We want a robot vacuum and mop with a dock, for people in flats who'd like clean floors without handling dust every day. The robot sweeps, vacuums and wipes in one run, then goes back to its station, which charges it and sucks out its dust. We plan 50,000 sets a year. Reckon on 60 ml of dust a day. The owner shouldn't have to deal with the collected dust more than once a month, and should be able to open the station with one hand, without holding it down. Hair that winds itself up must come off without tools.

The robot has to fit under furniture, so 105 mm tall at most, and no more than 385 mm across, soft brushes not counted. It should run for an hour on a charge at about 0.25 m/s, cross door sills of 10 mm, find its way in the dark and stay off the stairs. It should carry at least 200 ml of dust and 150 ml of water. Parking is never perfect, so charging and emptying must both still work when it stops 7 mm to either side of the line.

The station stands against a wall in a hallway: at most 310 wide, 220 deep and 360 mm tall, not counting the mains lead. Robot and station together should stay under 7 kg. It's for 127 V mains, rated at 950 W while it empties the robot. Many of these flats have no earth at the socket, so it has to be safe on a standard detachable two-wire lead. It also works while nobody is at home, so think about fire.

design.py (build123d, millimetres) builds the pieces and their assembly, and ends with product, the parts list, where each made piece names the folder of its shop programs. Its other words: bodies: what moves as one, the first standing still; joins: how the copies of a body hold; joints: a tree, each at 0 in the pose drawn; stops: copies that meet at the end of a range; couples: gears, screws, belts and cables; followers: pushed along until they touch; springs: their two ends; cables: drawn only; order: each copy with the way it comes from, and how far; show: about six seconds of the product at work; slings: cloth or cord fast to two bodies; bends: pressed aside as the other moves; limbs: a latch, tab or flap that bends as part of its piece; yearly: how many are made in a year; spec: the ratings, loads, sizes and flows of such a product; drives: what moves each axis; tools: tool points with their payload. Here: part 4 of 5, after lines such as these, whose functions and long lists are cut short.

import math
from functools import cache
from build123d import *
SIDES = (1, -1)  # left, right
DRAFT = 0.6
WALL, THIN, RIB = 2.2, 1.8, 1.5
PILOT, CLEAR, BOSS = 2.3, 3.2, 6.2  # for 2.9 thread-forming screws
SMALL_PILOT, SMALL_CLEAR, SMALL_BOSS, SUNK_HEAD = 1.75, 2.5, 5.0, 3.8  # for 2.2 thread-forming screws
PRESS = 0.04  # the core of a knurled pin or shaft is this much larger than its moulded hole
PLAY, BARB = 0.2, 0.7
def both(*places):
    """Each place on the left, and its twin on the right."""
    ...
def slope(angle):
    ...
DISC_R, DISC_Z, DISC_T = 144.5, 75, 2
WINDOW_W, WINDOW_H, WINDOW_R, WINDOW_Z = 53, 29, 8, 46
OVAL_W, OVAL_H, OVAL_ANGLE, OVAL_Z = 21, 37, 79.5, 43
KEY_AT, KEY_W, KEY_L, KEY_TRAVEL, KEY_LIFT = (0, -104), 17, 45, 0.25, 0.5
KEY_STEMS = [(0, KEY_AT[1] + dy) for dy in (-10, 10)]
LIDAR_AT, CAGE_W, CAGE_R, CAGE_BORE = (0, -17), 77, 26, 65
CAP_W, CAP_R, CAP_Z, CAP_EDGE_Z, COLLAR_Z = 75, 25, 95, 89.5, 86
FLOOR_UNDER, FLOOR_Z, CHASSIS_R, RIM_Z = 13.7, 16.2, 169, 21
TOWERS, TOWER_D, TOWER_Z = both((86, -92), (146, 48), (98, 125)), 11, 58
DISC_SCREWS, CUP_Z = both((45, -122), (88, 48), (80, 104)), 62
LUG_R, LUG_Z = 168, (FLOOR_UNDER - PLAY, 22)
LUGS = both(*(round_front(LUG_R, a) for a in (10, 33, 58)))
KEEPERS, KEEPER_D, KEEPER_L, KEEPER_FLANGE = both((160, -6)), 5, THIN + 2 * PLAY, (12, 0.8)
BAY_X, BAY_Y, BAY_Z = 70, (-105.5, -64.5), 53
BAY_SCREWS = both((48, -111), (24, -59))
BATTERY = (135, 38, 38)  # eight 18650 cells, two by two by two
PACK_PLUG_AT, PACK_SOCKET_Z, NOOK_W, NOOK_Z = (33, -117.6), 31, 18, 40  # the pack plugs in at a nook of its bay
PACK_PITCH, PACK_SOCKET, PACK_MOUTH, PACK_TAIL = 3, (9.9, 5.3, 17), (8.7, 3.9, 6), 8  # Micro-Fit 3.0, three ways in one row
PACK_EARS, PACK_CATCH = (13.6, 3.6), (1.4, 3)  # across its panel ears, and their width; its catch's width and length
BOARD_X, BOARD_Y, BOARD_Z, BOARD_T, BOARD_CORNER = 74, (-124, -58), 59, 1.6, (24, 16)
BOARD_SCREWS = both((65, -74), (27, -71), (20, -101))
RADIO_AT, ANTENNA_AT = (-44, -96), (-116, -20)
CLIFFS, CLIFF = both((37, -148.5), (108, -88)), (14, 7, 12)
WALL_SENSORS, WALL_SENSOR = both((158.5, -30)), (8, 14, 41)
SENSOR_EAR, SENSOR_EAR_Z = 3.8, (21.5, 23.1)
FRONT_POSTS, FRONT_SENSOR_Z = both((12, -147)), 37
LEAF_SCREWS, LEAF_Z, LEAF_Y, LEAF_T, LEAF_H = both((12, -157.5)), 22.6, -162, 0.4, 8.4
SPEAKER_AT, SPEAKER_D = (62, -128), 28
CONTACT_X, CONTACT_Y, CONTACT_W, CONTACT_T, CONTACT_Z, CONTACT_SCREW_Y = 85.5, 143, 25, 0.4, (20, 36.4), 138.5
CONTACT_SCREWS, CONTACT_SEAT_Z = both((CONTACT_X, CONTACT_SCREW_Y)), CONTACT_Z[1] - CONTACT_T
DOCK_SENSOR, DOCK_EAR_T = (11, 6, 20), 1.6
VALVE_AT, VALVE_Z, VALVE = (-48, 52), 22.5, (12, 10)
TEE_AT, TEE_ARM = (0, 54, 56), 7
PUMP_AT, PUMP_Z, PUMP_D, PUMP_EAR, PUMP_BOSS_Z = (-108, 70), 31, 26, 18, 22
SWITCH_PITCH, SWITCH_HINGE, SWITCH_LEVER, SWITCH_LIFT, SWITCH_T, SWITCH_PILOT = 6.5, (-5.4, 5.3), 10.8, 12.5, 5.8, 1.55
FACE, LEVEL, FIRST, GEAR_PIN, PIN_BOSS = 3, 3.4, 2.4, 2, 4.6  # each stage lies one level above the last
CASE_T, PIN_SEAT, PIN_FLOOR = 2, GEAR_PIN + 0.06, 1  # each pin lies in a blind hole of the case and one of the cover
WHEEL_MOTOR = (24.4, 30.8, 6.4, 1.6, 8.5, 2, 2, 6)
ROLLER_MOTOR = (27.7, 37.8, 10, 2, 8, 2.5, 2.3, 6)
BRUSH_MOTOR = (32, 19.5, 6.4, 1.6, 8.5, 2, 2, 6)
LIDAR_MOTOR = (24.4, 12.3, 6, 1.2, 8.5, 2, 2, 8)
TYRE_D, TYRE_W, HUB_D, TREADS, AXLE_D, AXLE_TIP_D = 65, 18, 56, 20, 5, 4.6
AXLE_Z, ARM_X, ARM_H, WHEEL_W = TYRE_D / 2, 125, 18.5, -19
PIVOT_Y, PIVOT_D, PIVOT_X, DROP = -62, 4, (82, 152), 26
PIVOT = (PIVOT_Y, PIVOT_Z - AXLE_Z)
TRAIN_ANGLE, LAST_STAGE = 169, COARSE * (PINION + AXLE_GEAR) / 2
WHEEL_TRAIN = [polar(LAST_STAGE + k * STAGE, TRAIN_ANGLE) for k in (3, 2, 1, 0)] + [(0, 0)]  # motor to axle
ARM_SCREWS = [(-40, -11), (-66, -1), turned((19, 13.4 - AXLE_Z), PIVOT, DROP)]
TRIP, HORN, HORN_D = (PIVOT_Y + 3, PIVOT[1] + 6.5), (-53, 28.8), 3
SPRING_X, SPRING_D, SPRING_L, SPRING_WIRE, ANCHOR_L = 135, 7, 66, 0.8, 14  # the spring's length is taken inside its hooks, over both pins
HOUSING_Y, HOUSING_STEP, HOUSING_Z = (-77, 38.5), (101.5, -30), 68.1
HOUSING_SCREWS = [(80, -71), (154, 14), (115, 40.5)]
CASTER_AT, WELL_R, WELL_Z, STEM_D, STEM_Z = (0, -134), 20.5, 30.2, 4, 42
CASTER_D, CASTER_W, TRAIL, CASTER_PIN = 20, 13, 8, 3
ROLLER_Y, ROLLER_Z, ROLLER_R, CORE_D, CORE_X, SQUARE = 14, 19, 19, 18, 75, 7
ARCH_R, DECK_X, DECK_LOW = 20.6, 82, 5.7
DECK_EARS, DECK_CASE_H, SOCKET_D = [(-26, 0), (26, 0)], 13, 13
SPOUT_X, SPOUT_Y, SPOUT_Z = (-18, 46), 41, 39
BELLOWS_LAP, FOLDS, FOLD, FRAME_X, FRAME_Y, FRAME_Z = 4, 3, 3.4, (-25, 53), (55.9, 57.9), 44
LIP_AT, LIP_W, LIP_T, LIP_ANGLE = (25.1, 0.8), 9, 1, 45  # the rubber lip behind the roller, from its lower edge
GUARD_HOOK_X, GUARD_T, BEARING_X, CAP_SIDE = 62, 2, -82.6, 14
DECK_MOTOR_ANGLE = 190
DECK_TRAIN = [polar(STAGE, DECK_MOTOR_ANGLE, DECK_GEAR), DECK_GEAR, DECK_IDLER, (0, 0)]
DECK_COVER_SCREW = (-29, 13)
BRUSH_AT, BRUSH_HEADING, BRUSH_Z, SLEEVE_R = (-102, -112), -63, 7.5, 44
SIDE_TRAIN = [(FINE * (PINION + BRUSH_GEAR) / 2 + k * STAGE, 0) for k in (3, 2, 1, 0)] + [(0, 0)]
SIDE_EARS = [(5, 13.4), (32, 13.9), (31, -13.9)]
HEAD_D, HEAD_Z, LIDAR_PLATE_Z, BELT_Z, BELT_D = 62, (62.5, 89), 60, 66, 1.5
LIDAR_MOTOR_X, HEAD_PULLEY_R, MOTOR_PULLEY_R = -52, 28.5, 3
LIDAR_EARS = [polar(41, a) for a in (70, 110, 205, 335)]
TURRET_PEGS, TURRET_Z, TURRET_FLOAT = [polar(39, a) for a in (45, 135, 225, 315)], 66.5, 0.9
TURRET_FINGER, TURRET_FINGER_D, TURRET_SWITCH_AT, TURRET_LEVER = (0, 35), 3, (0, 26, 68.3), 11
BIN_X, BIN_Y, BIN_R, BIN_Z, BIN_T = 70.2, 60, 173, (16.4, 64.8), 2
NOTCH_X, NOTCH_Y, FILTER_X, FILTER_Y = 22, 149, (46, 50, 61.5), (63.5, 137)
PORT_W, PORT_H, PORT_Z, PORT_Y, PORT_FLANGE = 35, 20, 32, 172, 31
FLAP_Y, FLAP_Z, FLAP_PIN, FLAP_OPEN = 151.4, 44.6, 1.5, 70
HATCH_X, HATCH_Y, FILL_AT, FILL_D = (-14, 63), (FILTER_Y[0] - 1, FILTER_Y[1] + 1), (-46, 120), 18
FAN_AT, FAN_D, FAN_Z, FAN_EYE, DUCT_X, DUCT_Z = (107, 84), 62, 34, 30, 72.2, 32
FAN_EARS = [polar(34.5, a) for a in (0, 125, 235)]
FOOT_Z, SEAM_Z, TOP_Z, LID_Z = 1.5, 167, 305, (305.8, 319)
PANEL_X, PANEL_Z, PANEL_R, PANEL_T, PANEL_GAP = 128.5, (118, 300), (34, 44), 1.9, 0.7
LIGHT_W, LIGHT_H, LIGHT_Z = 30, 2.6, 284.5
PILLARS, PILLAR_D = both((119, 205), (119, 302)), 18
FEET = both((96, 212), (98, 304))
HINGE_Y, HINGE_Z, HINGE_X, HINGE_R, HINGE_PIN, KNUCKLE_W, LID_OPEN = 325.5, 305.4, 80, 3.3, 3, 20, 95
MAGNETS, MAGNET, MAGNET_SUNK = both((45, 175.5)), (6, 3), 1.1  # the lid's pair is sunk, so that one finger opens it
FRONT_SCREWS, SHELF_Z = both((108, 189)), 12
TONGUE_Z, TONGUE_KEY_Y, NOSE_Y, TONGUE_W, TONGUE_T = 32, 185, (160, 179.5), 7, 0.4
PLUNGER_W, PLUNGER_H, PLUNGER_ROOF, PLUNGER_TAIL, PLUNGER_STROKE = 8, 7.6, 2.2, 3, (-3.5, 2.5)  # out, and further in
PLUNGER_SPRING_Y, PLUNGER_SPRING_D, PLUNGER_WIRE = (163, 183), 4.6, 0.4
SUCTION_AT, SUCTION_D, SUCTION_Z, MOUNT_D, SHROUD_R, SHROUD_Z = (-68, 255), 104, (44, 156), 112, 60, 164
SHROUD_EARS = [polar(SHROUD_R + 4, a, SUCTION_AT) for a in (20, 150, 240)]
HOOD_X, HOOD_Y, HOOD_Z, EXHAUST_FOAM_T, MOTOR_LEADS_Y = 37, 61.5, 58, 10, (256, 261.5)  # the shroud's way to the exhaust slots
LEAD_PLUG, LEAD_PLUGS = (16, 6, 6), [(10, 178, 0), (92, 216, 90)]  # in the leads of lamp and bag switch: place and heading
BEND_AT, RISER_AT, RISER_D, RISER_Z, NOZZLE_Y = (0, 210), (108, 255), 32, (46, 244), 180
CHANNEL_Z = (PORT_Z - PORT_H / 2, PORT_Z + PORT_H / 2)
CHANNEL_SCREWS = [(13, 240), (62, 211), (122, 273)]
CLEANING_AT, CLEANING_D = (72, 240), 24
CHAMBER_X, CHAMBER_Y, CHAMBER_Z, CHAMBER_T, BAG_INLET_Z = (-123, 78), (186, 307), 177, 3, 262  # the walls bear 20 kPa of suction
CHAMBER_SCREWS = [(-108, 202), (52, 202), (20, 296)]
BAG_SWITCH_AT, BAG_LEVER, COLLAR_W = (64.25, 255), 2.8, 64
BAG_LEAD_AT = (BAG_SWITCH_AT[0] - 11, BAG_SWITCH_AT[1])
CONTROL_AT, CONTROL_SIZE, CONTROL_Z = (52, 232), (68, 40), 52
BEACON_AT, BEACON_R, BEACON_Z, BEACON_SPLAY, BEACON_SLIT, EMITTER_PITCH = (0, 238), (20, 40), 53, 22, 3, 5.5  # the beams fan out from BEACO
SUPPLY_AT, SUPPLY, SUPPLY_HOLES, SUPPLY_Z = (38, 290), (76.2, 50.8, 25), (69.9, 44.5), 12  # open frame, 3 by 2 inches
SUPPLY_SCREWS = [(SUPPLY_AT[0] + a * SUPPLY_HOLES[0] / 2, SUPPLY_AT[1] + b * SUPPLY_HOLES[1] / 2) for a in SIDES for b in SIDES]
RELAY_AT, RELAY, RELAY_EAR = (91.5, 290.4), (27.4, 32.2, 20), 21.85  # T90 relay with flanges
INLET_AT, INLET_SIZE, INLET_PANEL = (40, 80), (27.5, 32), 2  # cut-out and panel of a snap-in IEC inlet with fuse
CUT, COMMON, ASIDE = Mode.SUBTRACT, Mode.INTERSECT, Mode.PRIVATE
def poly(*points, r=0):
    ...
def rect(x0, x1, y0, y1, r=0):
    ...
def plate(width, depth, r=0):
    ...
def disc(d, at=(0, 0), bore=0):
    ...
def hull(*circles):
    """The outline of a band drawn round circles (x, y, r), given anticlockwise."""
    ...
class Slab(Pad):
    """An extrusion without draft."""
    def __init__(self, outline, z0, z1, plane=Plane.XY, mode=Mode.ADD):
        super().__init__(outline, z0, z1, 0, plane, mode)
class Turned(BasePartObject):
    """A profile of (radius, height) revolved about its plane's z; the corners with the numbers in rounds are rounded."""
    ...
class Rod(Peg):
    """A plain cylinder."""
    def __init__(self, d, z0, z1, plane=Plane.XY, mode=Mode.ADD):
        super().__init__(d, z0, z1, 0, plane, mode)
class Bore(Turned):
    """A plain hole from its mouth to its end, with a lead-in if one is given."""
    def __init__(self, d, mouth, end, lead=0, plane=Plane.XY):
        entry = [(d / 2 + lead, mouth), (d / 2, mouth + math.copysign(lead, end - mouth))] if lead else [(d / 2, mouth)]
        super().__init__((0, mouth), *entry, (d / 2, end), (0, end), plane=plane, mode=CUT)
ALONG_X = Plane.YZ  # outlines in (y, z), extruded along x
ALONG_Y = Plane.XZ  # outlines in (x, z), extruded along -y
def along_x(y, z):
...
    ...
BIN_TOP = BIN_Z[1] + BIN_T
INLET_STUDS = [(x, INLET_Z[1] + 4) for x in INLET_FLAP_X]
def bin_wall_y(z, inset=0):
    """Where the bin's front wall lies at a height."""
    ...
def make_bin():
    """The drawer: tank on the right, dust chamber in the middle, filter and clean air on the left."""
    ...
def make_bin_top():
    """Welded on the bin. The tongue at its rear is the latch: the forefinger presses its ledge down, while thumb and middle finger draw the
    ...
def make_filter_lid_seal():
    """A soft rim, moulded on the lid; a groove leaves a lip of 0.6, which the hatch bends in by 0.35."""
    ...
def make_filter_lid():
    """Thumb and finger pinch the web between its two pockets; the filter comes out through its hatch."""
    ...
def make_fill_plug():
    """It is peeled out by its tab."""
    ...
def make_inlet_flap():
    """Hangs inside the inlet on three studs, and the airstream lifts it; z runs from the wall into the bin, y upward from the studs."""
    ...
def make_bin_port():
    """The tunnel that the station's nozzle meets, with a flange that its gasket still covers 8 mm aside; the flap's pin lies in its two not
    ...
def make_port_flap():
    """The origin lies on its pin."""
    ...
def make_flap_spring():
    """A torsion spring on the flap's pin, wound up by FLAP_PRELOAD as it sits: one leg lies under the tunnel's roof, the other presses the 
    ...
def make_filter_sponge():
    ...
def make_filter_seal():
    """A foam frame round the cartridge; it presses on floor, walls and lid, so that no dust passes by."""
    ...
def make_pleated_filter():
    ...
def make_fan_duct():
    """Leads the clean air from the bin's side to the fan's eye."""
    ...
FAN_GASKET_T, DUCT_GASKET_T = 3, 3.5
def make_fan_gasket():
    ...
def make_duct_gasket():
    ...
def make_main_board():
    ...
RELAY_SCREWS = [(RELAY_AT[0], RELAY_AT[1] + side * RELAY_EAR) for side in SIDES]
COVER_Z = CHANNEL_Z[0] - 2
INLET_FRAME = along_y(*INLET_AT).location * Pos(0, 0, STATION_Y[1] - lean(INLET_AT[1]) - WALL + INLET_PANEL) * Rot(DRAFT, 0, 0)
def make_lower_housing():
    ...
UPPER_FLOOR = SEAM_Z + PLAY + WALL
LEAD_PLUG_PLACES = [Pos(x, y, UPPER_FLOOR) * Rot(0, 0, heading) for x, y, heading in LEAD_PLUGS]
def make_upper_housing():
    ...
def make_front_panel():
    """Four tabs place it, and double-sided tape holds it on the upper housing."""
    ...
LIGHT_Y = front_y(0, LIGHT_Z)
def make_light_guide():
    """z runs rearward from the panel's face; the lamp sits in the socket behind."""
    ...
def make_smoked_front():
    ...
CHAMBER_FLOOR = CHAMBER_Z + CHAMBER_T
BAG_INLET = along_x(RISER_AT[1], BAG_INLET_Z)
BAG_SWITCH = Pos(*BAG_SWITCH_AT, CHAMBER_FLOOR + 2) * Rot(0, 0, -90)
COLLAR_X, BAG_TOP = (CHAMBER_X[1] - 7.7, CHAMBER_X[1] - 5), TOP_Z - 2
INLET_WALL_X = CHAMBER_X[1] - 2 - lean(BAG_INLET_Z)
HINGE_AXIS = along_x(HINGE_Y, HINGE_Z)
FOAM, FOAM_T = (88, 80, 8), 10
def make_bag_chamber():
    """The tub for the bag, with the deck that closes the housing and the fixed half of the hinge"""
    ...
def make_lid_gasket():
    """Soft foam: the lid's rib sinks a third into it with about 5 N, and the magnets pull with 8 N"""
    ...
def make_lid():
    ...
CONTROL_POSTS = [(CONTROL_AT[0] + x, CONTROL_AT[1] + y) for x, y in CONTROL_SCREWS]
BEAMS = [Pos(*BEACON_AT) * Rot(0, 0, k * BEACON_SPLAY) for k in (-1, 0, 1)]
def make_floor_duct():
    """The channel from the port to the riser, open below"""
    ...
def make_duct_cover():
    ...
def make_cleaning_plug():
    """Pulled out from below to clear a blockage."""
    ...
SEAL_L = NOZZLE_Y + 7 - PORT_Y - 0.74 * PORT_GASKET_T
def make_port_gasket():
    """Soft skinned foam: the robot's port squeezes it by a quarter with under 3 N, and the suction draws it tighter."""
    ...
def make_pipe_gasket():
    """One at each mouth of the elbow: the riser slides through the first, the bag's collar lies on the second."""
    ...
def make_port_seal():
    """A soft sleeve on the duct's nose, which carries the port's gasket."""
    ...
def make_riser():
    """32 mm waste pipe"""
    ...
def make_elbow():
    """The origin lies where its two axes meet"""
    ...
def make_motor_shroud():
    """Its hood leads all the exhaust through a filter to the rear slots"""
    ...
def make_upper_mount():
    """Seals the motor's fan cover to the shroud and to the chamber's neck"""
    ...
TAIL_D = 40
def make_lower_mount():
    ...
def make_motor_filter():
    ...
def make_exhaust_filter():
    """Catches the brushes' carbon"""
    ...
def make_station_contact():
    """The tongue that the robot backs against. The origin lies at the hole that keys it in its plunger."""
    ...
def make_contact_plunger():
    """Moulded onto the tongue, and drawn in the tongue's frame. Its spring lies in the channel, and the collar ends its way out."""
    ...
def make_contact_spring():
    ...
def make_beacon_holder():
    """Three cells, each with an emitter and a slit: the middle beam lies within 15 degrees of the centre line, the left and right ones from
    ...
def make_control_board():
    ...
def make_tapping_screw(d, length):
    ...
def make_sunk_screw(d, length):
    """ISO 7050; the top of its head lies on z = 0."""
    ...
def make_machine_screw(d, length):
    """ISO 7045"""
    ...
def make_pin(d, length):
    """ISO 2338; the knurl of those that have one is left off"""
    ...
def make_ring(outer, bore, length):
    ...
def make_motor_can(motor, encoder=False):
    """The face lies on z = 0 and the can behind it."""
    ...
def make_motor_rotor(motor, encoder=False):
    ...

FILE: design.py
@cache
def make_switch_case():
    """Subminiature microswitch 13 x 6; the origin lies between its holes, on a broad side."""
    with BuildPart() as case:
        Slab(rect(-6.4, 6.4, -1.5, 5, 0.4), 0, SWITCH_T)
        with GridLocations(SWITCH_PITCH, 0, 2, 1):
            Bore(2.1, 0, SWITCH_T)
        with Locations((*SWITCH_HINGE, SWITCH_T / 2)):
            Bore(1.3, -1.7, 1.7)
        with Locations((0, -3.2, SWITCH_T / 2)):
            with GridLocations(5.08, 0, 3, 1):
                Box(0.5, 3.5, 1.2)
    return case.part


@cache
def make_switch_lever():
    """The origin lies on its hinge."""
    with BuildPart() as lever:
        Rod(1.2, -1.6, 1.6)
        Slab(rect(0, SWITCH_LEVER, -0.15, 0.15), -1.6, 1.6)
    return lever.part


@cache
def make_tact_case():
    with BuildPart() as case:
        Slab(plate(6, 6, 0.3), 0, 3.5)
        Bore(3.6, 3.5, 2 - KEY_TRAVEL)
    return case.part


@cache
def make_tact_button():
    with BuildPart() as button:
        Rod(3.5, 2, TACT_H)
    return button.part


@cache
def make_battery():
    length, width, height = BATTERY
    with BuildPart() as pack:
        Slab(plate(width, height, 9), -length / 2, length / 2, ALONG_X)
    return pack.part


@cache
def make_pack_socket():
    """The panel half of a three-way Micro-Fit 3.0 pair, on the main board's pigtail; its mouth looks down from z = 0."""
    width, depth, length = PACK_SOCKET
    ear, face, under = PACK_EARS[0] / 2, depth / 2, NOOK_Z - PACK_SOCKET_Z
    catch_w, catch_l = PACK_CATCH
    with BuildPart() as socket:
        Slab(plate(width, depth), 0, length)
        Slab(plate(PACK_EARS[0] + 2, depth), under + 2, under + 3.5)  # this shoulder lies on the nook's roof, and the ears spring out under it
        for side in SIDES:
            arm = ((width / 2, 1), (ear + BARB, under - 0.1), (ear, under - 0.1), (ear, under + 1.6), (ear - 0.8, under + 1.6), (ear - 0.8, under - 2), (width / 2, 3.8))
            Slab(poly(*((side * x, z) for x, z in arm)), -PACK_EARS[1] / 2, PACK_EARS[1] / 2, ALONG_Y)
        Slab(poly((face, 0), (face + BARB, catch_l - 1), (face + BARB, catch_l), (face, catch_l)), -catch_w / 2, catch_w / 2, ALONG_X)
        Slab(plate(*PACK_MOUTH[:2]), 0, PACK_MOUTH[2], mode=CUT)
    return socket.part


@cache
def make_pack_plug():
    """The cable half, on the pack's lead; its shoulder lies on z = 0, and a thumb on the latch's tail frees it."""
    width, depth, _ = PACK_SOCKET
    face, arm, hook = depth / 2, depth / 2 + BARB + PLAY, PACK_CATCH[1] + 0.1
    with BuildPart() as plug:
        Slab(plate(width, depth), -PACK_TAIL, 0)
        Slab(plate(PACK_MOUTH[0] - PLAY, PACK_MOUTH[1] - PLAY), 0, PACK_MOUTH[2] - PLAY)
        chamfer(plug.edges().group_by(Axis.Z)[-1], 0.4)
        Slab(poly((face, -1), (face, -2), (arm, -2), (arm + 1, -7), (arm + 2, -7), (arm + 0.9, -2), (arm + 0.9, hook + 2), (arm, hook + 2), (face + 0.1, hook + 0.6), (face + 0.1, hook),
                  (arm, hook), (arm, -1)), -1.7, 1.7, ALONG_X)
    return plug.part


@cache
def make_lead_plug():
    """A mated two-way plug and socket."""
    length, width, height = LEAD_PLUG
    with BuildPart() as plug:
        Slab(plate(length + PRESS, width + PRESS), 0, height)
        Slab(plate(0.4, width + 1), height - 0.6, height, mode=CUT)
    return plug.part


@cache
def make_dock_sensor():
    """An infrared receiver that looks rearward; the origin lies under its screw."""
    w, d, h = DOCK_SENSOR
    with BuildPart() as sensor:
        Slab(rect(-w / 2, w / 2, 2.8, 2.8 + d, 1), 0, h)
        Slab(rect(-3.5, 3.5, -3, 4, 1.5), 0, DOCK_EAR_T)
        Bore(SMALL_CLEAR, 0, DOCK_EAR_T)
        Bore(6, 2.8 + d, 1.3 + d, plane=along_y(0, BEACON_Z - 2 - CONTACT_Z[1]))
    return sensor.part


def sensor_ear(depth):
    """The screw ear on a sensor that is so deep."""
    z0, z1 = (z - FLOOR_Z for z in SENSOR_EAR_Z)
    with BuildPart(mode=ASIDE) as ear:
        Slab(hull((0, depth / 2 + SENSOR_EAR, 2.6), (0, depth / 2 - 1, 3.4)), z0, z1)
        with Locations((0, depth / 2 + SENSOR_EAR)):
            Bore(SMALL_CLEAR, z0, z1)
    return ear.part


@cache
def make_cliff_sensor():
    w, d, h = CLIFF
    with BuildPart() as sensor:
        Slab(plate(w, d), 0, h - 3)
        Slab(plate(8, 4), h - 3, h)
        add(sensor_ear(d))
        with GridLocations(5.5, 0, 2, 1):
            Bore(3.6, 0, 2)
    return sensor.part


@cache
def make_wall_sensor():
    d, w, h = WALL_SENSOR
    with BuildPart() as sensor:
        Slab(plate(d, w), 0, h)
        add(sensor_ear(w))
        for dz in (-8, 8):
            Bore(5, d / 2, d / 2 - 2, plane=along_x(0, OVAL_Z - FLOOR_Z + dz))
    return sensor.part


@cache
def make_front_sensor():
    """Obstacle sensor between two docking receivers."""
    y = FRONT_POSTS[0][1]
    with BuildPart() as sensor:
        Slab(rect(-19, 19, y - 16, y - 5, 1.5), FRONT_SENSOR_Z, FRONT_SENSOR_Z + 19)
        Slab(rect(-16, 16, y - 6, y + 3.5, 2), FRONT_SENSOR_Z, FRONT_SENSOR_Z + 2)
        with Locations(*FRONT_POSTS):
            Bore(SMALL_CLEAR, FRONT_SENSOR_Z, FRONT_SENSOR_Z + 2)
        for x, d in ((-12, 6), (0, 10), (12, 6)):
            Bore(d, y - 16, y - 13, plane=along_y(x, WINDOW_Z))
    return sensor.part


@cache
def make_antenna():
    with BuildPart() as antenna:
        Slab(plate(12, 36, 1), 0, 0.3)
    return antenna.part

@cache
def make_speaker():
    """It faces the floor."""
    with BuildPart() as speaker:
        Turned((0, 1.8), (12, 0.6), (12, 0), (SPEAKER_D / 2, 0), (SPEAKER_D / 2, 1.6), (11, 3), (6.75, 3), (6.75, 5), (0, 5))
    return speaker.part


@cache
def make_lidar_base():
    z = LIDAR_PLATE_Z
    with BuildPart() as base:
        Slab(hull((0, 0, 33), (LIDAR_MOTOR_X, 0, 13)), z, CUP_Z)
        for x, y in LIDAR_EARS:
            Slab(hull((x, y, 3), (x * 0.7, y * 0.7, 5)), z, CUP_Z)
        Rod(52, z - 7, z)
        Slab(rect(-6, 6, -31, -24), z - 5, z)  # socket
        Bore(25.1, CUP_Z, z - 4)  # its ball bearing
        with Locations(*LIDAR_EARS):
            Bore(SMALL_CLEAR, z, CUP_Z)
        Slab(motor_seat(LIDAR_MOTOR, (LIDAR_MOTOR_X, 0), 0), z, CUP_Z, mode=CUT)
    return base.part


def groove(r):
    """The profile of a pulley's groove for the round belt, from below."""
    return (r + 0.6, BELT_Z - 1.4), (r - BELT_D / 2, BELT_Z - 0.6), (r - BELT_D / 2, BELT_Z + 0.6), (r + 0.6, BELT_Z + 1.4)


@cache
def make_lidar_head():
    """The black head that shows between the posts."""
    low, top = HEAD_Z
    r = HEAD_PULLEY_R
    with BuildPart() as head:
        Turned((0, LIDAR_PLATE_Z - 3.9), (12.5, LIDAR_PLATE_Z - 3.9), (12.5, low), (r + 0.6, low), *groove(r), (r + 0.6, BELT_Z + 3), (HEAD_D / 2, BELT_Z + 3), (HEAD_D / 2, top - 1), (HEAD_D / 2 - 1, top), (0, top))
        for x, d in ((-12, 5), (11, 8)):  # laser and lens
            Bore(d, HEAD_D / 2, HEAD_D / 2 - 8, plane=along_y(x, (DISC_Z + COLLAR_Z) / 2))
    return head.part


@cache
def make_lidar_pulley():
    r = MOTOR_PULLEY_R
    with BuildPart() as pulley:
        Turned((0, BELT_Z - 2), (r + 0.6, BELT_Z - 2), *groove(r), (r + 0.6, BELT_Z + 2), (0, BELT_Z + 2))
        Bore(LIDAR_MOTOR[6] - PRESS, BELT_Z - 2, BELT_Z + 2)
    return pulley.part


@cache
def make_lidar_belt():
    with BuildPart() as belt:
        path = hull((0, 0, HEAD_PULLEY_R), (LIDAR_MOTOR_X, 0, MOTOR_PULLEY_R)).wire()
        with BuildSketch(Plane(path @ 0, z_dir=path % 0)):
            Circle(BELT_D / 2)
        sweep(path=path)
    return belt.part


FAN_H = 22


@cache
def make_fan_housing():
    """A brushless blower: eye below, mouth toward the left vents. z = 0 is its seat."""
    r = FAN_D / 2
    with BuildPart() as fan:
        Slab(disc(FAN_D) + rect(0, r + 2, -r + 2, -7), 0, FAN_H)
        Rod(32, FAN_H, FAN_H + 9)
        for x, y in FAN_EARS:
            Slab(hull((x, y, 3), (x * 0.8, y * 0.8, 4)), 0, 1.6)
            Bore(SMALL_CLEAR, 0, 1.6, plane=Plane((x, y, 0)))
        Slab(disc(FAN_D - 3) + rect(0, r + 3, -r + 3.5, -8.5), 1.5, FAN_H - 1.5, mode=CUT)
        Bore(FAN_EYE - 2, 0, 1.5)
        Bore(3.06, FAN_H - 1.5, FAN_H + 7)
    return fan.part


@cache
def make_fan_impeller():
    with BuildPart() as impeller:
        Rod(46, FAN_H - 3, FAN_H - 1.7)
        Rod(3, FAN_H - 3, FAN_H + 6.9)
        with PolarLocations(0, 9):
            Slab(poly((11, 0), (12, -0.4), (20.2, 10.4), (19.4, 11)), 2.5, FAN_H - 3)
    return impeller.part


@cache
def make_pump_body():
    """A peristaltic pump with its gearmotor; z runs rearward from its ears."""
    drop = PUMP_Z - PUMP_BOSS_Z
    with BuildPart() as pump:
        Rod(PUMP_D, -16, 4)
        Rod(20, 4, 30)
        Slab(rect(-PUMP_EAR - 3.5, PUMP_EAR + 3.5, -drop, 2 - drop), -4, 4)
        for side in SIDES:
            Bore(SMALL_CLEAR, -drop, 2 - drop, plane=Plane((side * PUMP_EAR, 0, 0), z_dir=(0, 1, 0)))
            Rod(3, 8, PUMP_D / 2 + 4, Plane((side * 6, 0, -10), z_dir=(0, 1, 0)))  # hose barbs
        Bore(18, -16, -8)
        Bore(3.06, -8, 2)
    return pump.part


@cache
def make_pump_rotor():
    with BuildPart() as rotor:
        Rod(3, -10, 1.9)
        Rod(15, -10, -8.1)
        with PolarLocations(5.8, 3):
            Rod(5, -15, -10)
    return rotor.part


@cache
def make_tank_valve():
    """A silicone socket with a check valve; the tank's spigot enters it."""
    with BuildPart() as valve:
        Slab(plate(*VALVE), FLOOR_Z, VALVE_Z + 5)
        Rod(3, VALVE_Z + 5, VALVE_Z + 10, Plane((0, -2.5, 0)))
        Bore(4.4, VALVE[1] / 2, -2, 0.8, along_y(0, VALVE_Z))
    return valve.part


@cache
def make_duckbill():
    """Sits in the tank's spigot, and keeps the water in while the bin is out; the pump draws it open."""
    with BuildPart() as valve:
        Turned((0, -5), (0.5, -5), (1.1, -2.4), (1.35, -2), (1.35, 0), (2.3, 0), (2.3, 0.8), (0.7, 0.8), (0.7, -2), (0, -4.4))
    return valve.part


@cache
def make_hose_tee():
    with BuildPart() as tee:
        for d, mode in ((2.8, Mode.ADD), (1.4, CUT)):
            Rod(d, -TEE_ARM, TEE_ARM, ALONG_X, mode)
            Rod(d - 0.1, 0, TEE_ARM, ALONG_Y, mode)
    return tee.part


@cache
def make_keeper_bush():
    """Its end lies on z = 0; its flange carries the bumper's retainer, or holds the lidar's cage down."""
    with BuildPart() as bush:
        Rod(KEEPER_D, 0, KEEPER_L)
        Rod(KEEPER_FLANGE[0], KEEPER_L, KEEPER_L + KEEPER_FLANGE[1])
        Bore(SMALL_CLEAR, KEEPER_L + KEEPER_FLANGE[1], 0, (SUNK_HEAD - SMALL_CLEAR) / 2)
    return bush.part


@cache
def make_magnet():
    with BuildPart() as magnet:
        Rod(MAGNET[0], 0, MAGNET[1])
        chamfer(magnet.edges().filter_by(GeomType.CIRCLE), 0.15)
    return magnet.part


@cache
def make_suction_motor():
    """A through-flow vacuum motor: fan cover on top, stator and brush holders under it."""
    low, top = SUCTION_Z
    with BuildPart() as motor:
        Turned((0, low), (TAIL_D / 2, low), (TAIL_D / 2, low + 12), (34, low + 22), (40, low + 30), (40, top - 40), (SUCTION_D / 2, top - 34), (SUCTION_D / 2, top), (0, top))
        Slab(plate(96, 14), low + 14, low + 28)
        Turned((0, top), (17, top), (17, top - 3), (SUCTION_D / 2 - 2, top - 3), (SUCTION_D / 2 - 2, top - 20), (0, top - 20), mode=CUT)
        with PolarLocations(45.5, 6):
            Bore(9, top - 20, top - 40)
        Bore(8.06, top - 20, low + 4)
    return motor.part


@cache
def make_suction_rotor():
    low, top = SUCTION_Z
    with BuildPart() as rotor:
        Rod(8, low + 4.1, top - 8)
        Rod(88, top - 19, top - 17.5)
        with PolarLocations(0, 9):
            Slab(poly((16, 0), (17, -0.6), (36.5, 23), (35.6, 23.8)), top - 17.5, top - 6)
    return rotor.part


@cache
def make_dust_bag():
    """A nonwoven bag on a stiff collar, which wedges between the rails and the gasket; its foot presses the bag switch, and a ring pulls it out."""
    x0, x1, z0, z1 = CHAMBER_X[0] + 8, COLLAR_X[0] - 4, CHAMBER_FLOOR + FOAM_T, TOP_Z - 6
    y0, y1 = CHAMBER_Y[0] + 7, CHAMBER_Y[1] - 7
    with BuildPart() as bag:
        Slab(rect(x0, x1, y0, y1), z0, z1)
        fillet(bag.edges(), 16)
        offset(amount=-0.8, mode=CUT)
        Rod(RISER_D + 8, x1 - 0.6, COLLAR_X[0], BAG_INLET)
        wedge = poly((COLLAR_X[0], CHAMBER_FLOOR), (COLLAR_X[1], CHAMBER_FLOOR), (COLLAR_X[1], BAG_TOP), (COLLAR_X[0] - (BAG_TOP - CHAMBER_FLOOR) * slope(DRAFT), BAG_TOP))
        Slab(wedge, -RISER_AT[1] - COLLAR_W / 2, COLLAR_W / 2 - RISER_AT[1], ALONG_Y)
        ramp = poly((COLLAR_X[0], CHAMBER_FLOOR), (COLLAR_X[0] + 2.1, CHAMBER_FLOOR), (COLLAR_X[0], CHAMBER_FLOOR + 2.3))  # leads the switch's lever in
        Slab(ramp, -RISER_AT[1] - 10, -RISER_AT[1] + 10, ALONG_Y, CUT)
        lead_in = poly((COLLAR_X[1] - 0.5, CHAMBER_FLOOR), (COLLAR_X[1], CHAMBER_FLOOR), (COLLAR_X[1], CHAMBER_FLOOR + 5))  # for the gasket
        Slab(lead_in, -RISER_AT[1] - COLLAR_W / 2, COLLAR_W / 2 - RISER_AT[1], ALONG_Y, CUT)
        Slab(rect(COLLAR_X[0] - 34, COLLAR_X[0] + 1, RISER_AT[1] - 20, RISER_AT[1] + 20, 1) - disc(24, (COLLAR_X[0] - 18, RISER_AT[1])), BAG_TOP - 1.5, BAG_TOP)
        Bore(RISER_D - 4, CHAMBER_X[1], x1 - 3, plane=BAG_INLET)
    return bag.part


@cache
def make_power_supply():
    with BuildPart() as supply:
        Slab(plate(*SUPPLY[:2]), 0, 1.6)
        with GridLocations(*SUPPLY_HOLES, 2, 2):
            Bore(CLEAR, 0, 1.6)
        Slab(rect(-3, 18, -12, 16), 1.6, SUPPLY[2])  # transformer
        with Locations((-12, 10), (24, 9), (24, -9)):
            Rod(9, 1.6, 20)
        with GridLocations(SUPPLY_HOLES[0], 0, 2, 1):
            Slab(plate(6, 12), 1.6, 11)  # sockets
    return supply.part


@cache
def make_relay():
    with BuildPart() as relay:
        Slab(plate(12, 2 * RELAY_EAR + 6.5, 2), 0, 2)
        Slab(plate(*RELAY[:2], 2), 0, RELAY[2])
        with GridLocations(0, 2 * RELAY_EAR, 1, 2):
            Bore(3.6, 0, 2)
        with GridLocations(12, 18, 2, 2):
            Slab(plate(6.3, 0.8), RELAY[2], RELAY[2] + 8)
    return relay.part


@cache
def make_mains_inlet():
    """IEC 60320 C18, the two-pin inlet of double insulated goods, with a fuse drawer; z = 0 is the panel's outside."""
    w, h = INLET_SIZE
    with BuildPart() as inlet:
        Slab(plate(w + 3.5, h + 4, 2), 0, 3)
        Slab(plate(w - 0.4, h - 0.4, 2.3), -24, 0)
        for side in SIDES:
            Slab(poly((side * (w / 2 - 0.2), -INLET_PANEL - 0.1), (side * (w / 2 + 0.7), -INLET_PANEL - 0.1), (side * (w / 2 - 0.2), -9)), -4, 4, ALONG_Y)
        Slab(poly((-12.3, -3.3), (12.3, -3.3), (12.3, 8.3), (7.3, 13.3), (-7.3, 13.3), (-12.3, 8.3)), -13.5, 3, mode=CUT)
        Slab(rect(-12, 12, -14.2, -6.2), 2, 3, mode=CUT)
        with Locations((-7, 3), (7, 3)):
            Slab(plate(2, 4), -13.5, 1.5)
            Slab(plate(0.8, 6.3), -32, -24)
    return inlet.part


@cache
def make_lamp(d):
    """A leaded lamp; its flange stands on z = 0."""
    high = {3: 5.16, 5: 8.6}[d]
    with BuildPart() as lamp:
        Rod(d, 1, high)
        fillet(lamp.edges().group_by(Axis.Z)[-1], d / 2 - 0.1)
        Rod(d + 0.8, 0, 1)
        with GridLocations(2.54, 0, 2, 1):
            Slab(plate(0.5, 0.5), -4, 0)
    return lamp.part


@cache
def make_foot():
    with BuildPart() as foot:
        Turned((0, 0), (6, 0), (5.05, -FOOT_Z), (0, -FOOT_Z))
    return foot.part


# ---------------------------------------------------------------- where the copies stand

OVER = Rot(180, 0, 0)
WHEEL_PHASES, DECK_PHASES, SIDE_PHASES = phases(WHEEL_TRAIN, WHEEL_STAGES), phases(DECK_TRAIN, DECK_STAGES), phases(SIDE_TRAIN, SIDE_STAGES)


def arm_frame(side):
    return along_x(0, AXLE_Z).location * Pos(0, 0, side * ARM_X)


def on_arm(side, at, out, angle=0):
    return arm_frame(side) * Pos(*at, side * out) * Rot(0, 0, angle) * (Location() if side > 0 else OVER)


def on_deck(at, out, angle=0):
    return ROLLER_AXIS.location * Pos(*at, DECK_X + out) * Rot(0, 0, angle)


def on_roller(x, angle=0):
    return on_deck((0, 0), x - DECK_X, ROLLER_PHASE + angle)


def on_side(at, z, angle=0):
    return SIDE_FRAME * Pos(*at, z) * Rot(0, 0, angle)


def in_slot(angle):
    return on_roller(0, angle) * Plane(((BLADE_ROOT + ROLLER_R) / 2, -BLADE_T / 2, 0), x_dir=(0, 0, 1), z_dir=(0, 1, 0)).location


def down(places, z):
    return [Pos(x, y, z) for x, y in places]


def up(places, z):
    return [Pos(x, y, z) * OVER for x, y in places]


def lever_of(switch, angle=SWITCH_LIFT):
    return switch * Pos(*SWITCH_HINGE, SWITCH_T / 2) * Rot(0, 0, angle)


LIDAR, BRUSH, CASTER, FAN = Pos(*LIDAR_AT), Pos(*BRUSH_AT) * Rot(0, 0, BRUSH_HEADING), Pos(*CASTER_AT), Pos(*FAN_AT, FAN_Z)
PUMP = along_y(PUMP_AT[0], PUMP_Z).location * Pos(0, 0, PUMP_AT[1])
CASTER_AXLE = CASTER * along_x(TRAIL, CASTER_D / 2).location
LIDAR_DRIVE = LIDAR * Pos(LIDAR_MOTOR_X, 0, LIDAR_PLATE_Z) * Rot(0, 0, 90)
SIDE_DRIVE = on_side(SIDE_TRAIN[0], SIDE_MOTOR_Z, 90) * OVER
DECK_DRIVE = on_deck(DECK_TRAIN[0], 0, DECK_MOTOR_ANGLE + 90)
WHEEL_DRIVES = [on_arm(side, WHEEL_TRAIN[0], 0, TRAIN_ANGLE + side * 90) for side in SIDES]
SWITCHES = [*LIFT_SWITCHES, *BUMP_SWITCHES, BAG_SWITCH, TURRET_SWITCH]
LEVERS = [*map(lever_of, SWITCHES[:4]), lever_of(BAG_SWITCH, BAG_LEVER), lever_of(TURRET_SWITCH, TURRET_LEVER)]
CLUSTERS = [*(on_arm(side, WHEEL_TRAIN[k + 1], FIRST + k * LEVEL, WHEEL_PHASES[k + 1]) for side in SIDES for k in (0, 1)),
            *(on_side(SIDE_TRAIN[k + 1], side_level(k), SIDE_PHASES[k + 1]) * OVER for k in (0, 1, 2))]
LIGHT = along_y(0, LIGHT_Z).location * Pos(0, 0, LIGHT_Y)
TONGUES = up(both((CONTACT_X, TONGUE_KEY_Y)), TONGUE_Z)
PLUNGER_SPRING_Z = TONGUE_Z - PLUNGER_ROOF - PLUNGER_SPRING_D / 2 - 0.3
EMITTERS = [beam * ALONG_Y.location * Pos(0, BEACON_Z, BEACON_R[0] - 1.25) for beam in BEAMS]
PIPE_GASKETS = [Pos(*RISER_AT, RISER_Z[1] - 10) * OVER, Pos(INLET_WALL_X, RISER_AT[1], BAG_INLET_Z) * Rot(0, DRAFT - 90, 0)]

# Each size of screw, by what it fastens. Thread-forming screws lock themselves in the plastic; the motors' screws have a locking patch.
SCREWS = {
    "Screw 2.9x9.5": {"top shell": up(TOWERS, TOWER_Z - 2),
                      **{f"{name} housing": up([(side * x, y) for x, y in HOUSING_SCREWS], FLOOR_UNDER) for name, side in zip(("left", "right"), SIDES)},
                      "smoked front": down(FRONT_SCREWS, SHELF_Z + 2.2), "shroud": down(SHROUD_EARS, SHELF_Z + 2.2), "floor duct": down(CHANNEL_SCREWS, CHANNEL_Z[0] + 2),
                      "supply": down(SUPPLY_SCREWS, SUPPLY_Z + 1.6), "relay": down(RELAY_SCREWS, SUPPLY_Z + 2),
                      "upper housing": down(PILLARS, UPPER_FLOOR), "chamber": down(CHAMBER_SCREWS, CHAMBER_FLOOR)},
    "Screw 2.2x6.5": {"disc": up(DISC_SCREWS, CUP_Z), "board": down(BOARD_SCREWS, BOARD_Z + BOARD_T),
                      "battery cover": up(BAY_SCREWS, FLOOR_UNDER - THIN), "front sensor": down(FRONT_POSTS, FRONT_SENSOR_Z + 2), "leaf": down(LEAF_SCREWS, LEAF_Z + LEAF_T),
                      "contacts": down(CONTACT_SCREWS, CONTACT_Z[1] + DOCK_EAR_T), "pump": down(PUMP_SCREWS, PUMP_BOSS_Z + 2),
                      "fan": down(FAN_SCREWS, FAN_Z + 1.6), "sensors": down(SENSOR_SCREWS, SENSOR_EAR_Z[1]),
                      "side cover": [on_side(at, SIDE_MOTOR_Z) for at in SIDE_EARS],
                      "deck cover": [on_deck(DECK_COVER_SCREW, DECK_CASE_H + CASE_T)],
                      "control board": down(CONTROL_POSTS, CONTROL_Z + BOARD_T)},
    "Screw 2.2x9.5": {"lidar": up(LIDAR_SCREWS, LIDAR_PLATE_Z), "fan duct": up(FAN_SCREWS, FLOOR_UNDER), "side case": up(SIDE_FEET, FLOOR_UNDER),
                      **{f"{name} cover": [on_arm(side, at, ARM_H + CASE_T) for at in ARM_SCREWS] for name, side in zip(("left", "right"), SIDES)}},
    "Screw 2x10": {name: [at * SWITCH_SCREW * Pos(0, 0, SWITCH_T) for at in places] for name, places in (("switches", SWITCHES[:4]), ("bag switch", SWITCHES[4:5]), ("turret switch", SWITCHES[5:]))},
    "Sunk screw 2.2x6.5": {"retainer": up(LUGS, LUG_Z[0] - THIN)},
    "Sunk screw 2.2x9.5": {"keepers": up(KEEPERS, FLOOR_UNDER - KEEPER_L - KEEPER_FLANGE[1]), "turret": up(TURRET_SCREWS, TURRET_Z - KEEPER_L - KEEPER_FLANGE[1])},
    "Screw 2.2x20": {"deck case": [on_deck(at, DECK_CASE_H + CASE_T) for at in DECK_EARS]},
    "Screw M2x5": {**{f"{name} motor": [on_arm(side, at, CASE_T) for at in motor_screws(WHEEL_MOTOR, WHEEL_TRAIN[0], TRAIN_ANGLE)] for name, side in zip(("left", "right"), SIDES)},
                   "side motor": [on_side(at, SIDE_TOP) * OVER for at in motor_screws(BRUSH_MOTOR, SIDE_TRAIN[0], 0)],
                   "lidar motor": [LIDAR * Pos(*at, CUP_Z) for at in motor_screws(LIDAR_MOTOR, (LIDAR_MOTOR_X, 0), 0)]},
    "Screw M2.5x5": {"roller motor": [on_deck(at, CASE_T) for at in motor_screws(ROLLER_MOTOR, DECK_TRAIN[0], DECK_MOTOR_ANGLE)]},
}


def screw_places(size):
    return [at for group in SCREWS[size].values() for at in group]


if __name__ == "__main__":
    assembly = Compound(children=[
        Location() * make_chassis(),  # Chassis-1
        Location() * make_top_shell(),  # Top shell-1
        Location() * make_top_disc(),  # Top disc-1
        Pos(*KEY_AT) * make_key(),  # Key-1
        LIDAR * make_lidar_cage(),  # Lidar cage-1
        LIDAR * make_lidar_cap(),  # Lidar cap-1
        Location() * make_bumper(),  # Bumper-1
        Location() * make_bumper_strip(),  # Bumper strip-1
        Location() * make_front_window(),  # Front window-1
        *[Rot(0, 0, side * OVAL_ANGLE) * make_side_lens() for side in SIDES],  # Side lens
        Location() * make_bumper_retainer(),  # Bumper retainer-1
        *[at * make_keeper_bush() for at in (*up(KEEPERS, FLOOR_UNDER), *up(TURRET_SCREWS, TURRET_Z))],  # Keeper bush
        Pos(0, LEAF_Y, LEAF_Z) * make_bumper_spring(),  # Bumper spring-1
        *[at * Rot(0, 180, 0) * make_robot_contact() for at in down(CONTACT_SCREWS, CONTACT_Z[1])],  # Robot contact
        *[at * make_dock_sensor() for at in down(CONTACT_SCREWS, CONTACT_Z[1])],  # Dock sensor
        Location() * make_battery_cover(),  # Battery cover-1
        Pos(0, sum(BAY_Y) / 2, FLOOR_UNDER + 0.6 + BATTERY[2] / 2) * make_battery(),  # Battery-1
        Pos(*PACK_PLUG_AT, PACK_SOCKET_Z) * make_pack_socket(),  # Pack socket-1
        Pos(*PACK_PLUG_AT, PACK_SOCKET_Z) * make_pack_plug(),  # Pack plug-1
        Pos(0, 0, BOARD_Z) * make_main_board(),  # Main board-1

        *[at * make_tact_case() for at in down(KEY_STEMS, TACT_Z)],  # Key switch
        *[at * make_tact_button() for at in down(KEY_STEMS, TACT_Z)],  # Key switch button
        Location() * make_mop_plate(),  # Mop plate-1
        Location() * make_mop_cloth(),  # Mop cloth-1
        *[at * make_cliff_sensor() for at in down(CLIFFS, FLOOR_Z)],  # Cliff sensor
        *[Pos(x, y, FLOOR_Z) * Rot(0, 0, 180 * (x < 0)) * make_wall_sensor() for x, y in WALL_SENSORS],  # Wall sensor
        Location() * make_front_sensor(),  # Front sensor-1
        Pos(*SPEAKER_AT, FLOOR_Z) * make_speaker(),  # Speaker-1
        Pos(*ANTENNA_AT, HOUSING_Z) * make_antenna(),  # Antenna-1
        *[at * make_switch_case() for at in SWITCHES],  # Microswitch
        *[at * make_switch_lever() for at in LEVERS],  # Microswitch lever
        arm_frame(1) * make_left_arm_case(),  # Left arm case-1
        arm_frame(-1) * make_right_arm_case(),  # Right arm case-1
        arm_frame(1) * make_left_arm_cover(),  # Left arm cover-1
        arm_frame(-1) * make_right_arm_cover(),  # Right arm cover-1
        Location() * make_left_wheel_housing(),  # Left wheel housing-1
        Location() * make_right_wheel_housing(),  # Right wheel housing-1
        *[at * make_motor_can(WHEEL_MOTOR, True) for at in WHEEL_DRIVES],  # Wheel motor
        *[at * make_motor_rotor(WHEEL_MOTOR, True) for at in WHEEL_DRIVES],  # Wheel motor rotor
        *[at * make_motor_pinion() for at in (*(on_arm(side, WHEEL_TRAIN[0], FIRST - 0.2) for side in SIDES), on_side(SIDE_TRAIN[0], side_level(0) + 0.2) * OVER)],  # Motor pinion
        *[at * make_cluster_gear() for at in CLUSTERS],  # Cluster gear
        *[on_arm(side, WHEEL_TRAIN[3], FIRST + 2 * LEVEL, WHEEL_PHASES[3]) * make_final_gear() for side in SIDES],  # Final gear
        *[on_arm(side, (0, 0), AXLE_GEAR_Z, WHEEL_PHASES[4]) * make_axle_gear() for side in SIDES],  # Axle gear
        *[on_arm(side, (0, 0), AXLE_GEAR_Z + AXLE_GEAR_W - AXLE_HEAD, WHEEL_PHASES[4]) * make_axle() for side in SIDES],  # Axle
        *[on_arm(side, (0, 0), z) * make_ring(BUSH_D, AXLE_D, BUSH_L) for side in SIDES for z in (BUSH_Z[0], BUSH_Z[1] - BUSH_L)],  # Axle bush
        *[on_arm(side, at, PIN_FLOOR) * make_pin(GEAR_PIN, 20) for side in SIDES for at in WHEEL_TRAIN[1:4]],  # Arm gear pin
        *[on_arm(side, HORN, 0.25) * make_pin(HORN_D, 20) for side in SIDES],  # Spring pin
        *[along_x(ANCHOR_Y, SPRING_Z).location * Pos(0, 0, side * SPRING_X - ANCHOR_L / 2) * make_pin(HORN_D, ANCHOR_L) for side in SIDES],  # Anchor pin
        *[on_arm(side, (0, 0), WHEEL_W) * make_wheel_hub() for side in SIDES],  # Wheel hub
        *[on_arm(side, (0, 0), WHEEL_W) * make_tyre() for side in SIDES],  # Tyre
        *[on_arm(side, PIVOT, PIVOT_X[0] - ARM_X) * make_pin(PIVOT_D, PIVOT_X[1] - PIVOT_X[0]) for side in SIDES],  # Pivot pin
        *[along_y(side * SPRING_X, SPRING_Z).location * Pos(0, 0, SPRING_Y) * make_wheel_spring() for side in SIDES],  # Wheel spring
        CASTER * make_caster_fork(),  # Caster fork-1
        CASTER_AXLE * make_caster_roller(),  # Caster roller-1
        CASTER_AXLE * Pos(0, 0, -9) * make_pin(CASTER_PIN, 18),  # Caster pin-1
        CASTER * Pos(0, 0, STEM_Z + 0.1) * make_caster_stem(),  # Caster stem-1
        Location() * make_brush_deck(),  # Brush deck-1
        Location() * make_brush_guard(),  # Brush guard-1
        along_y(sum(SPOUT_X) / 2, (ROLLER_Z + SPOUT_Z) / 2).location * Pos(0, 0, SPOUT_Y - BELLOWS_LAP) * make_bellows(),  # Bellows-1
        Pos(0, *LIP_AT) * Rot(LIP_ANGLE, 0, 0) * make_guard_lip(),  # Guard lip-1
        Location() * make_inlet_frame(),  # Inlet frame-1
        ALONG_Y.location * Pos(0, 0, -FRAME_Y[1] - INLET_GASKET_T) * make_inlet_gasket(),  # Inlet gasket-1
        on_deck((0, 0), 0) * make_deck_gear_case(),  # Deck gear case-1
        on_deck((0, 0), 0) * make_deck_gear_cover(),  # Deck gear cover-1
        DECK_DRIVE * make_motor_can(ROLLER_MOTOR),  # Roller motor-1
        DECK_DRIVE * make_motor_rotor(ROLLER_MOTOR),  # Roller motor rotor-1
        on_deck(DECK_TRAIN[0], FIRST - 0.2) * make_roller_pinion(),  # Roller pinion-1
        on_deck(DECK_TRAIN[1], FIRST, DECK_PHASES[1]) * make_deck_gear(),  # Deck gear-1
        on_deck(DECK_TRAIN[2], FIRST + LEVEL, DECK_PHASES[2]) * make_idler_gear(),  # Idler gear-1
        *[on_deck(at, PIN_FLOOR) * make_pin(GEAR_PIN, 14) for at in DECK_TRAIN[1:3]],  # Deck gear pin
        on_roller(DECK_X) * make_roller_gear(),  # Roller gear-1
        on_roller(0) * make_roller_core(),  # Roller core-1
        *[in_slot(a) * make_roller_blade() for a in (0, 180)],  # Roller blade
        *[in_slot(a) * make_bristle_strip() for a in (90, 270)],  # Bristle strip
        on_roller(CORE_X) * make_roller_drive_end(),  # Roller drive end-1
        on_roller(-CORE_X) * OVER * make_roller_idle_end(),  # Roller idle end-1
        *[on_roller(x) * make_felt_ring() for x in (CORE_X + 2, -CORE_X - 4)],  # Felt ring
        on_roller(BEARING_X - 4.5) * make_pin(4, 12),  # Roller pin-1
        on_roller(BEARING_X - 4) * make_ring(5.6, 4, 4),  # Roller bearing inner-1
        on_roller(BEARING_X - 4) * make_ring(9, 5.7, 4),  # Roller bearing outer-1
        on_deck((0, 0), BEARING_X - DECK_X) * OVER * make_bearing_cap(),  # Bearing cap-1
        SIDE_FRAME * make_side_gear_case(),  # Side gear case-1
        SIDE_FRAME * make_side_gear_cover(),  # Side gear cover-1
        SIDE_DRIVE * make_motor_can(BRUSH_MOTOR),  # Brush motor-1
        SIDE_DRIVE * make_motor_rotor(BRUSH_MOTOR),  # Brush motor rotor-1
        *[on_side(at, FLOOR_Z + PIN_FLOOR) * make_pin(GEAR_PIN, 16) for at in SIDE_TRAIN[1:4]],  # Side gear pin
        BRUSH * make_brush_gear(),  # Brush gear-1
        BRUSH * make_side_brush(),  # Side brush-1
        *[BRUSH * Rot(0, 0, a) * Pos(SLEEVE_R, 0, BRUSH_Z) * make_tuft() for a in (0, 180)],  # Tuft
        LIDAR * make_lidar_base(),  # Lidar base-1
        LIDAR * make_lidar_head(),  # Lidar head-1
        LIDAR_DRIVE * make_motor_can(LIDAR_MOTOR),  # Lidar motor-1
        LIDAR_DRIVE * make_motor_rotor(LIDAR_MOTOR),  # Lidar motor rotor-1
        LIDAR * Pos(LIDAR_MOTOR_X, 0) * make_lidar_pulley(),  # Lidar pulley-1
        LIDAR * Pos(0, 0, BELT_Z) * make_lidar_belt(),  # Lidar belt-1
        Location() * make_fan_duct(),  # Fan duct-1
        Pos(*FAN_AT, DUCT_Z) * make_fan_gasket(),  # Fan gasket-1
        ALONG_X.location * Pos(0, 0, DUCT_X + 0.1 - DUCT_GASKET_T) * make_duct_gasket(),  # Duct gasket-1
        FAN * make_fan_housing(),  # Fan-1
        FAN * make_fan_impeller(),  # Fan impeller-1
        PUMP * make_pump_body(),  # Pump-1
        PUMP * make_pump_rotor(),  # Pump rotor-1
        Pos(*VALVE_AT) * make_tank_valve(),  # Tank valve-1
        Pos(*TEE_AT) * make_hose_tee(),  # Hose tee-1
        Location() * make_bin(),  # Bin-1
        Location() * make_bin_top(),  # Bin top-1
        Location() * make_filter_lid(),  # Filter lid-1
        Location() * make_filter_lid_seal(),  # Filter lid seal-1
        along_y(VALVE_AT[0], VALVE_Z).location * Pos(0, 0, bin_wall_y(VALVE_Z, BIN_T)) * make_duckbill(),  # Duckbill valve-1
        Pos(*FILL_AT, BIN_TOP) * make_fill_plug(),  # Fill plug-1
        along_y(0, INLET_STUDS[0][1]).location * Pos(0, 0, bin_wall_y(INLET_STUDS[0][1], BIN_T)) * Rot(-DRAFT, 0, 0) * make_inlet_flap(),  # Inlet flap-1
        Location() * make_bin_port(),  # Bin port-1
        Pos(0, FLAP_Y, FLAP_Z) * make_port_flap(),  # Port flap-1
        Pos(0, FLAP_Y, FLAP_Z) * make_flap_spring(),  # Flap spring-1
        along_x(FLAP_Y, FLAP_Z).location * Pos(0, 0, -21.5) * make_pin(FLAP_PIN, 43),  # Flap pin-1
        ALONG_X.location * Pos(0, 0, FILTER_X[0]) * make_filter_sponge(),  # Filter sponge-1
        Location() * make_pleated_filter(),  # Pleated filter-1
        ALONG_X.location * Pos(0, 0, FILTER_X[1] + 4) * make_filter_seal(),  # Filter seal-1
        Location() * make_lower_housing(),  # Lower housing-1
        Location() * make_upper_housing(),  # Upper housing-1
        Location() * make_front_panel(),  # Front panel-1
        LIGHT * make_light_guide(),  # Light guide-1
        LIGHT * Pos(0, 0, PANEL_T + 8.35) * OVER * make_lamp(3),  # Status lamp-1
        Location() * make_smoked_front(),  # Smoked front-1
        Location() * make_bag_chamber(),  # Bag chamber-1
        Pos(0, 0, TOP_Z) * make_lid_gasket(),  # Lid gasket-1
        Location() * make_lid(),  # Lid-1
        *[at * make_magnet() for at in (*down(MAGNETS, TOP_Z + MAGNET_SUNK), *up(MAGNETS, TOP_Z - 0.1))],  # Magnet
        Pos(*BAG_LEAD_AT, CHAMBER_Z) * make_ring(4, 1.2, CHAMBER_T),  # Wire seal-1
        *[HINGE_AXIS.location * Pos(0, 0, side * HINGE_X - KNUCKLE_W) * make_pin(HINGE_PIN, 2 * KNUCKLE_W) for side in SIDES],  # Hinge pin
        Location() * make_floor_duct(),  # Floor duct-1
        Location() * make_duct_cover(),  # Duct cover-1
        Pos(*CLEANING_AT, COVER_Z) * make_cleaning_plug(),  # Cleaning plug-1
        ALONG_Y.location * Pos(0, PORT_Z, -NOZZLE_Y - 7) * make_port_seal(),  # Port seal-1
        ALONG_Y.location * Pos(0, PORT_Z, SEAL_L - NOZZLE_Y - 7) * make_port_gasket(),  # Port gasket-1
        *[at * make_pipe_gasket() for at in PIPE_GASKETS],  # Pipe gasket
        Pos(*RISER_AT, RISER_Z[0]) * make_riser(),  # Riser-1
        Pos(*RISER_AT, BAG_INLET_Z) * make_elbow(),  # Elbow-1
        Pos(*SUCTION_AT) * make_motor_shroud(),  # Motor shroud-1
        Pos(*SUCTION_AT) * make_upper_mount(),  # Upper mount-1
        Pos(*SUCTION_AT) * make_lower_mount(),  # Lower mount-1
        Pos(*SUCTION_AT) * make_suction_motor(),  # Suction motor-1
        Pos(*SUCTION_AT) * make_suction_rotor(),  # Suction rotor-1
        Pos(*SUCTION_AT, CHAMBER_FLOOR) * make_motor_filter(),  # Motor filter-1
        Location() * make_dust_bag(),  # Dust bag-1
        ALONG_Y.location * Pos(SUCTION_AT[0], 0, -SUCTION_AT[1] - HOOD_Y - PLAY) * make_exhaust_filter(),  # Exhaust filter-1
        *[at * make_station_contact() for at in TONGUES],  # Station contact
        *[at * make_contact_plunger() for at in TONGUES],  # Contact plunger
        *[along_y(side * CONTACT_X, PLUNGER_SPRING_Z).location * Pos(0, 0, PLUNGER_SPRING_Y[0]) * make_contact_spring() for side in SIDES],  # Contact spring
        *[at * make_lead_plug() for at in LEAD_PLUG_PLACES],  # Lead plug
        Location() * make_beacon_holder(),  # Beacon holder-1
        *[at * make_lamp(5) for at in EMITTERS],  # Infrared emitter
        Pos(*CONTROL_AT, CONTROL_Z) * make_control_board(),  # Control board-1
        Pos(*SUPPLY_AT, SUPPLY_Z) * make_power_supply(),  # Power supply-1
        Pos(*RELAY_AT, SUPPLY_Z) * make_relay(),  # Motor relay-1
        INLET_FRAME * make_mains_inlet(),  # Mains inlet-1
        *[at * make_foot() for at in down(FEET, FOOT_Z)],  # Foot
        *[at * make_tapping_screw(2.9, 9.5) for at in screw_places("Screw 2.9x9.5")],  # Screw 2.9x9.5
        *[at * make_tapping_screw(2.2, 6.5) for at in screw_places("Screw 2.2x6.5")],  # Screw 2.2x6.5
        *[at * make_tapping_screw(2.2, 9.5) for at in screw_places("Screw 2.2x9.5")],  # Screw 2.2x9.5
        *[at * make_tapping_screw(2, 10) for at in screw_places("Screw 2x10")],  # Screw 2x10
        *[at * make_tapping_screw(2.2, 20) for at in screw_places("Screw 2.2x20")],  # Screw 2.2x20
        *[at * make_sunk_screw(2.2, 6.5) for at in screw_places("Sunk screw 2.2x6.5")],  # Sunk screw 2.2x6.5
        *[at * make_sunk_screw(2.2, 9.5) for at in screw_places("Sunk screw 2.2x9.5")],  # Sunk screw 2.2x9.5
        *[at * make_machine_screw(2, 5) for at in screw_places("Screw M2x5")],  # Screw M2x5
        *[at * make_machine_screw(2.5, 5) for at in screw_places("Screw M2.5x5")],  # Screw M2.5x5
    ])


# ---------------------------------------------------------------- the product

X, Y, Z = [1, 0, 0], [0, 1, 0], [0, 0, 1]
FRONT, BELOW, RIGHT = [0, -1, 0], [0, 0, -1], [-1, 0, 0]
WHITE, BLACK, GREY, SMOKED = "#f4f4f4 plastic", "#161616 plastic", "#4a4c50 plastic", "#1c1c1e plastic"


def one(*names):
    return [f"{name}-1" for name in names]


def some(name, *numbers):
    return [f"{name}-{n}" for n in numbers]


def screws(*groups):
    """The copies of the screws that fasten these things."""
    names = []
    for size, uses in SCREWS.items():
        owners = [group for group, places in uses.items() for _ in places]
        names += [f"{size}-{k + 1}" for k, group in enumerate(owners) if group in groups]
    return names


def made(material, finish, *names, **more):
    return {name: {"folder": name.lower().replace(" ", "_"), "material": material, "finish": finish, **more} for name in names}


def bought(what, material, finish, grams, **more):
    return {"bought": what, "material": material, "finish": finish, "grams": grams, **more}


def motor_pieces(name, what, motor, grams):
    threads = [{"male": False, "d": motor[5], "pitch": {2: 0.4, 2.5: 0.45}[motor[5]], "from": [side * motor[4], 0, 0], "to": [side * motor[4], 0, -3.5]} for side in SIDES]
    return {name: bought(what, "steel", "zinc steel", grams, threads=threads), f"{name} rotor": bought(what, "steel", "steel", round(motor[6] ** 2 * motor[1] / 130, 1))}


def spot(place, x=0, y=0, z=0):
    return [round(v, 3) for v in (place * Pos(x, y, z)).position]


def hinge(name, on, at, axis, **more):
    return {"name": name, "type": "hinge", "on": on, "moves": name, "at": list(at), "axis": axis, **more}


def put(names, way=Z, travel=70):
    return {"put": [names] if isinstance(names, str) else names, "from": way, "travel": travel}


def group(name, first, *steps):
    return {"group": name, "steps": [{"put": [first] if isinstance(first, str) else first}, *steps]}

def gear_couples(joints, gears, stages):
    """From the output back to the motor: each shaft follows the next."""
    return [{"follows": joints[k], "drive": joints[k + 1], "ratio": -follower / driver, "between": [gears[k], gears[k + 1]]} for k, (driver, follower) in reversed(list(enumerate(stages)))]


LIDAR_UNIT, FAN_UNIT = "triangulating lidar unit 5 V 1.5 W, class 1 laser, with bearing and coil coupling", "brushless motor 14.4 V 30 W with blower, driver and speed output"
PUMP_UNIT, SUCTION_UNIT = "gear motor 5 V 0.5 W with peristaltic pump head", "universal vacuum motor 127 V 950 W, double insulated, with thermal cut-out and thermal fuse"
SWITCH_UNIT, TACT_UNIT = "snap-action lever switch 12.8 x 6.5, 30 V 0.1 A", "tact key switch 6 x 6, 5 high, SMD, 12 V 50 mA"

pieces = {
    **made("PC-ABS V0", WHITE, "Chassis", "Top shell", "Battery cover"),  # they enclose the cells
    **made("ABS", WHITE, "Top disc", "Key", "Lidar cage", "Lidar cap", "Bumper", "Bumper retainer", "Left wheel housing", "Right wheel housing"),
    **made("ABS V0", WHITE, "Lower housing", "Upper housing", "Bag chamber", "Lid", "Front panel"),  # all the station's ABS is V0
    **made("ABS V0", BLACK, "Beacon holder", "Contact plunger"),
    **made("ABS V0", GREY, "Floor duct", "Duct cover", "Elbow"),
    **made("PC V0", SMOKED, "Smoked front"),  # it closes the mains compartment
    **made("ABS", BLACK, "Left arm case", "Right arm case", "Left arm cover", "Right arm cover", "Wheel hub", "Brush deck", "Side gear cover", "Fan duct", "Inlet frame"),
    **made("acetal (POM)", BLACK, "Side gear case"),
    **made("ABS", GREY, "Mop plate", "Brush guard", "Bin", "Bin top", "Filter lid", "Bin port", "Port flap", "Roller core", "Roller drive end", "Roller idle end", "Bearing cap"),
    **made("PC", SMOKED, "Front window", "Side lens"),
    **made("PC", "#2f9bff plastic", "Light guide"),
    **made("PP V0", WHITE, "Motor shroud"),
    **made("PVC", WHITE, "Riser"),
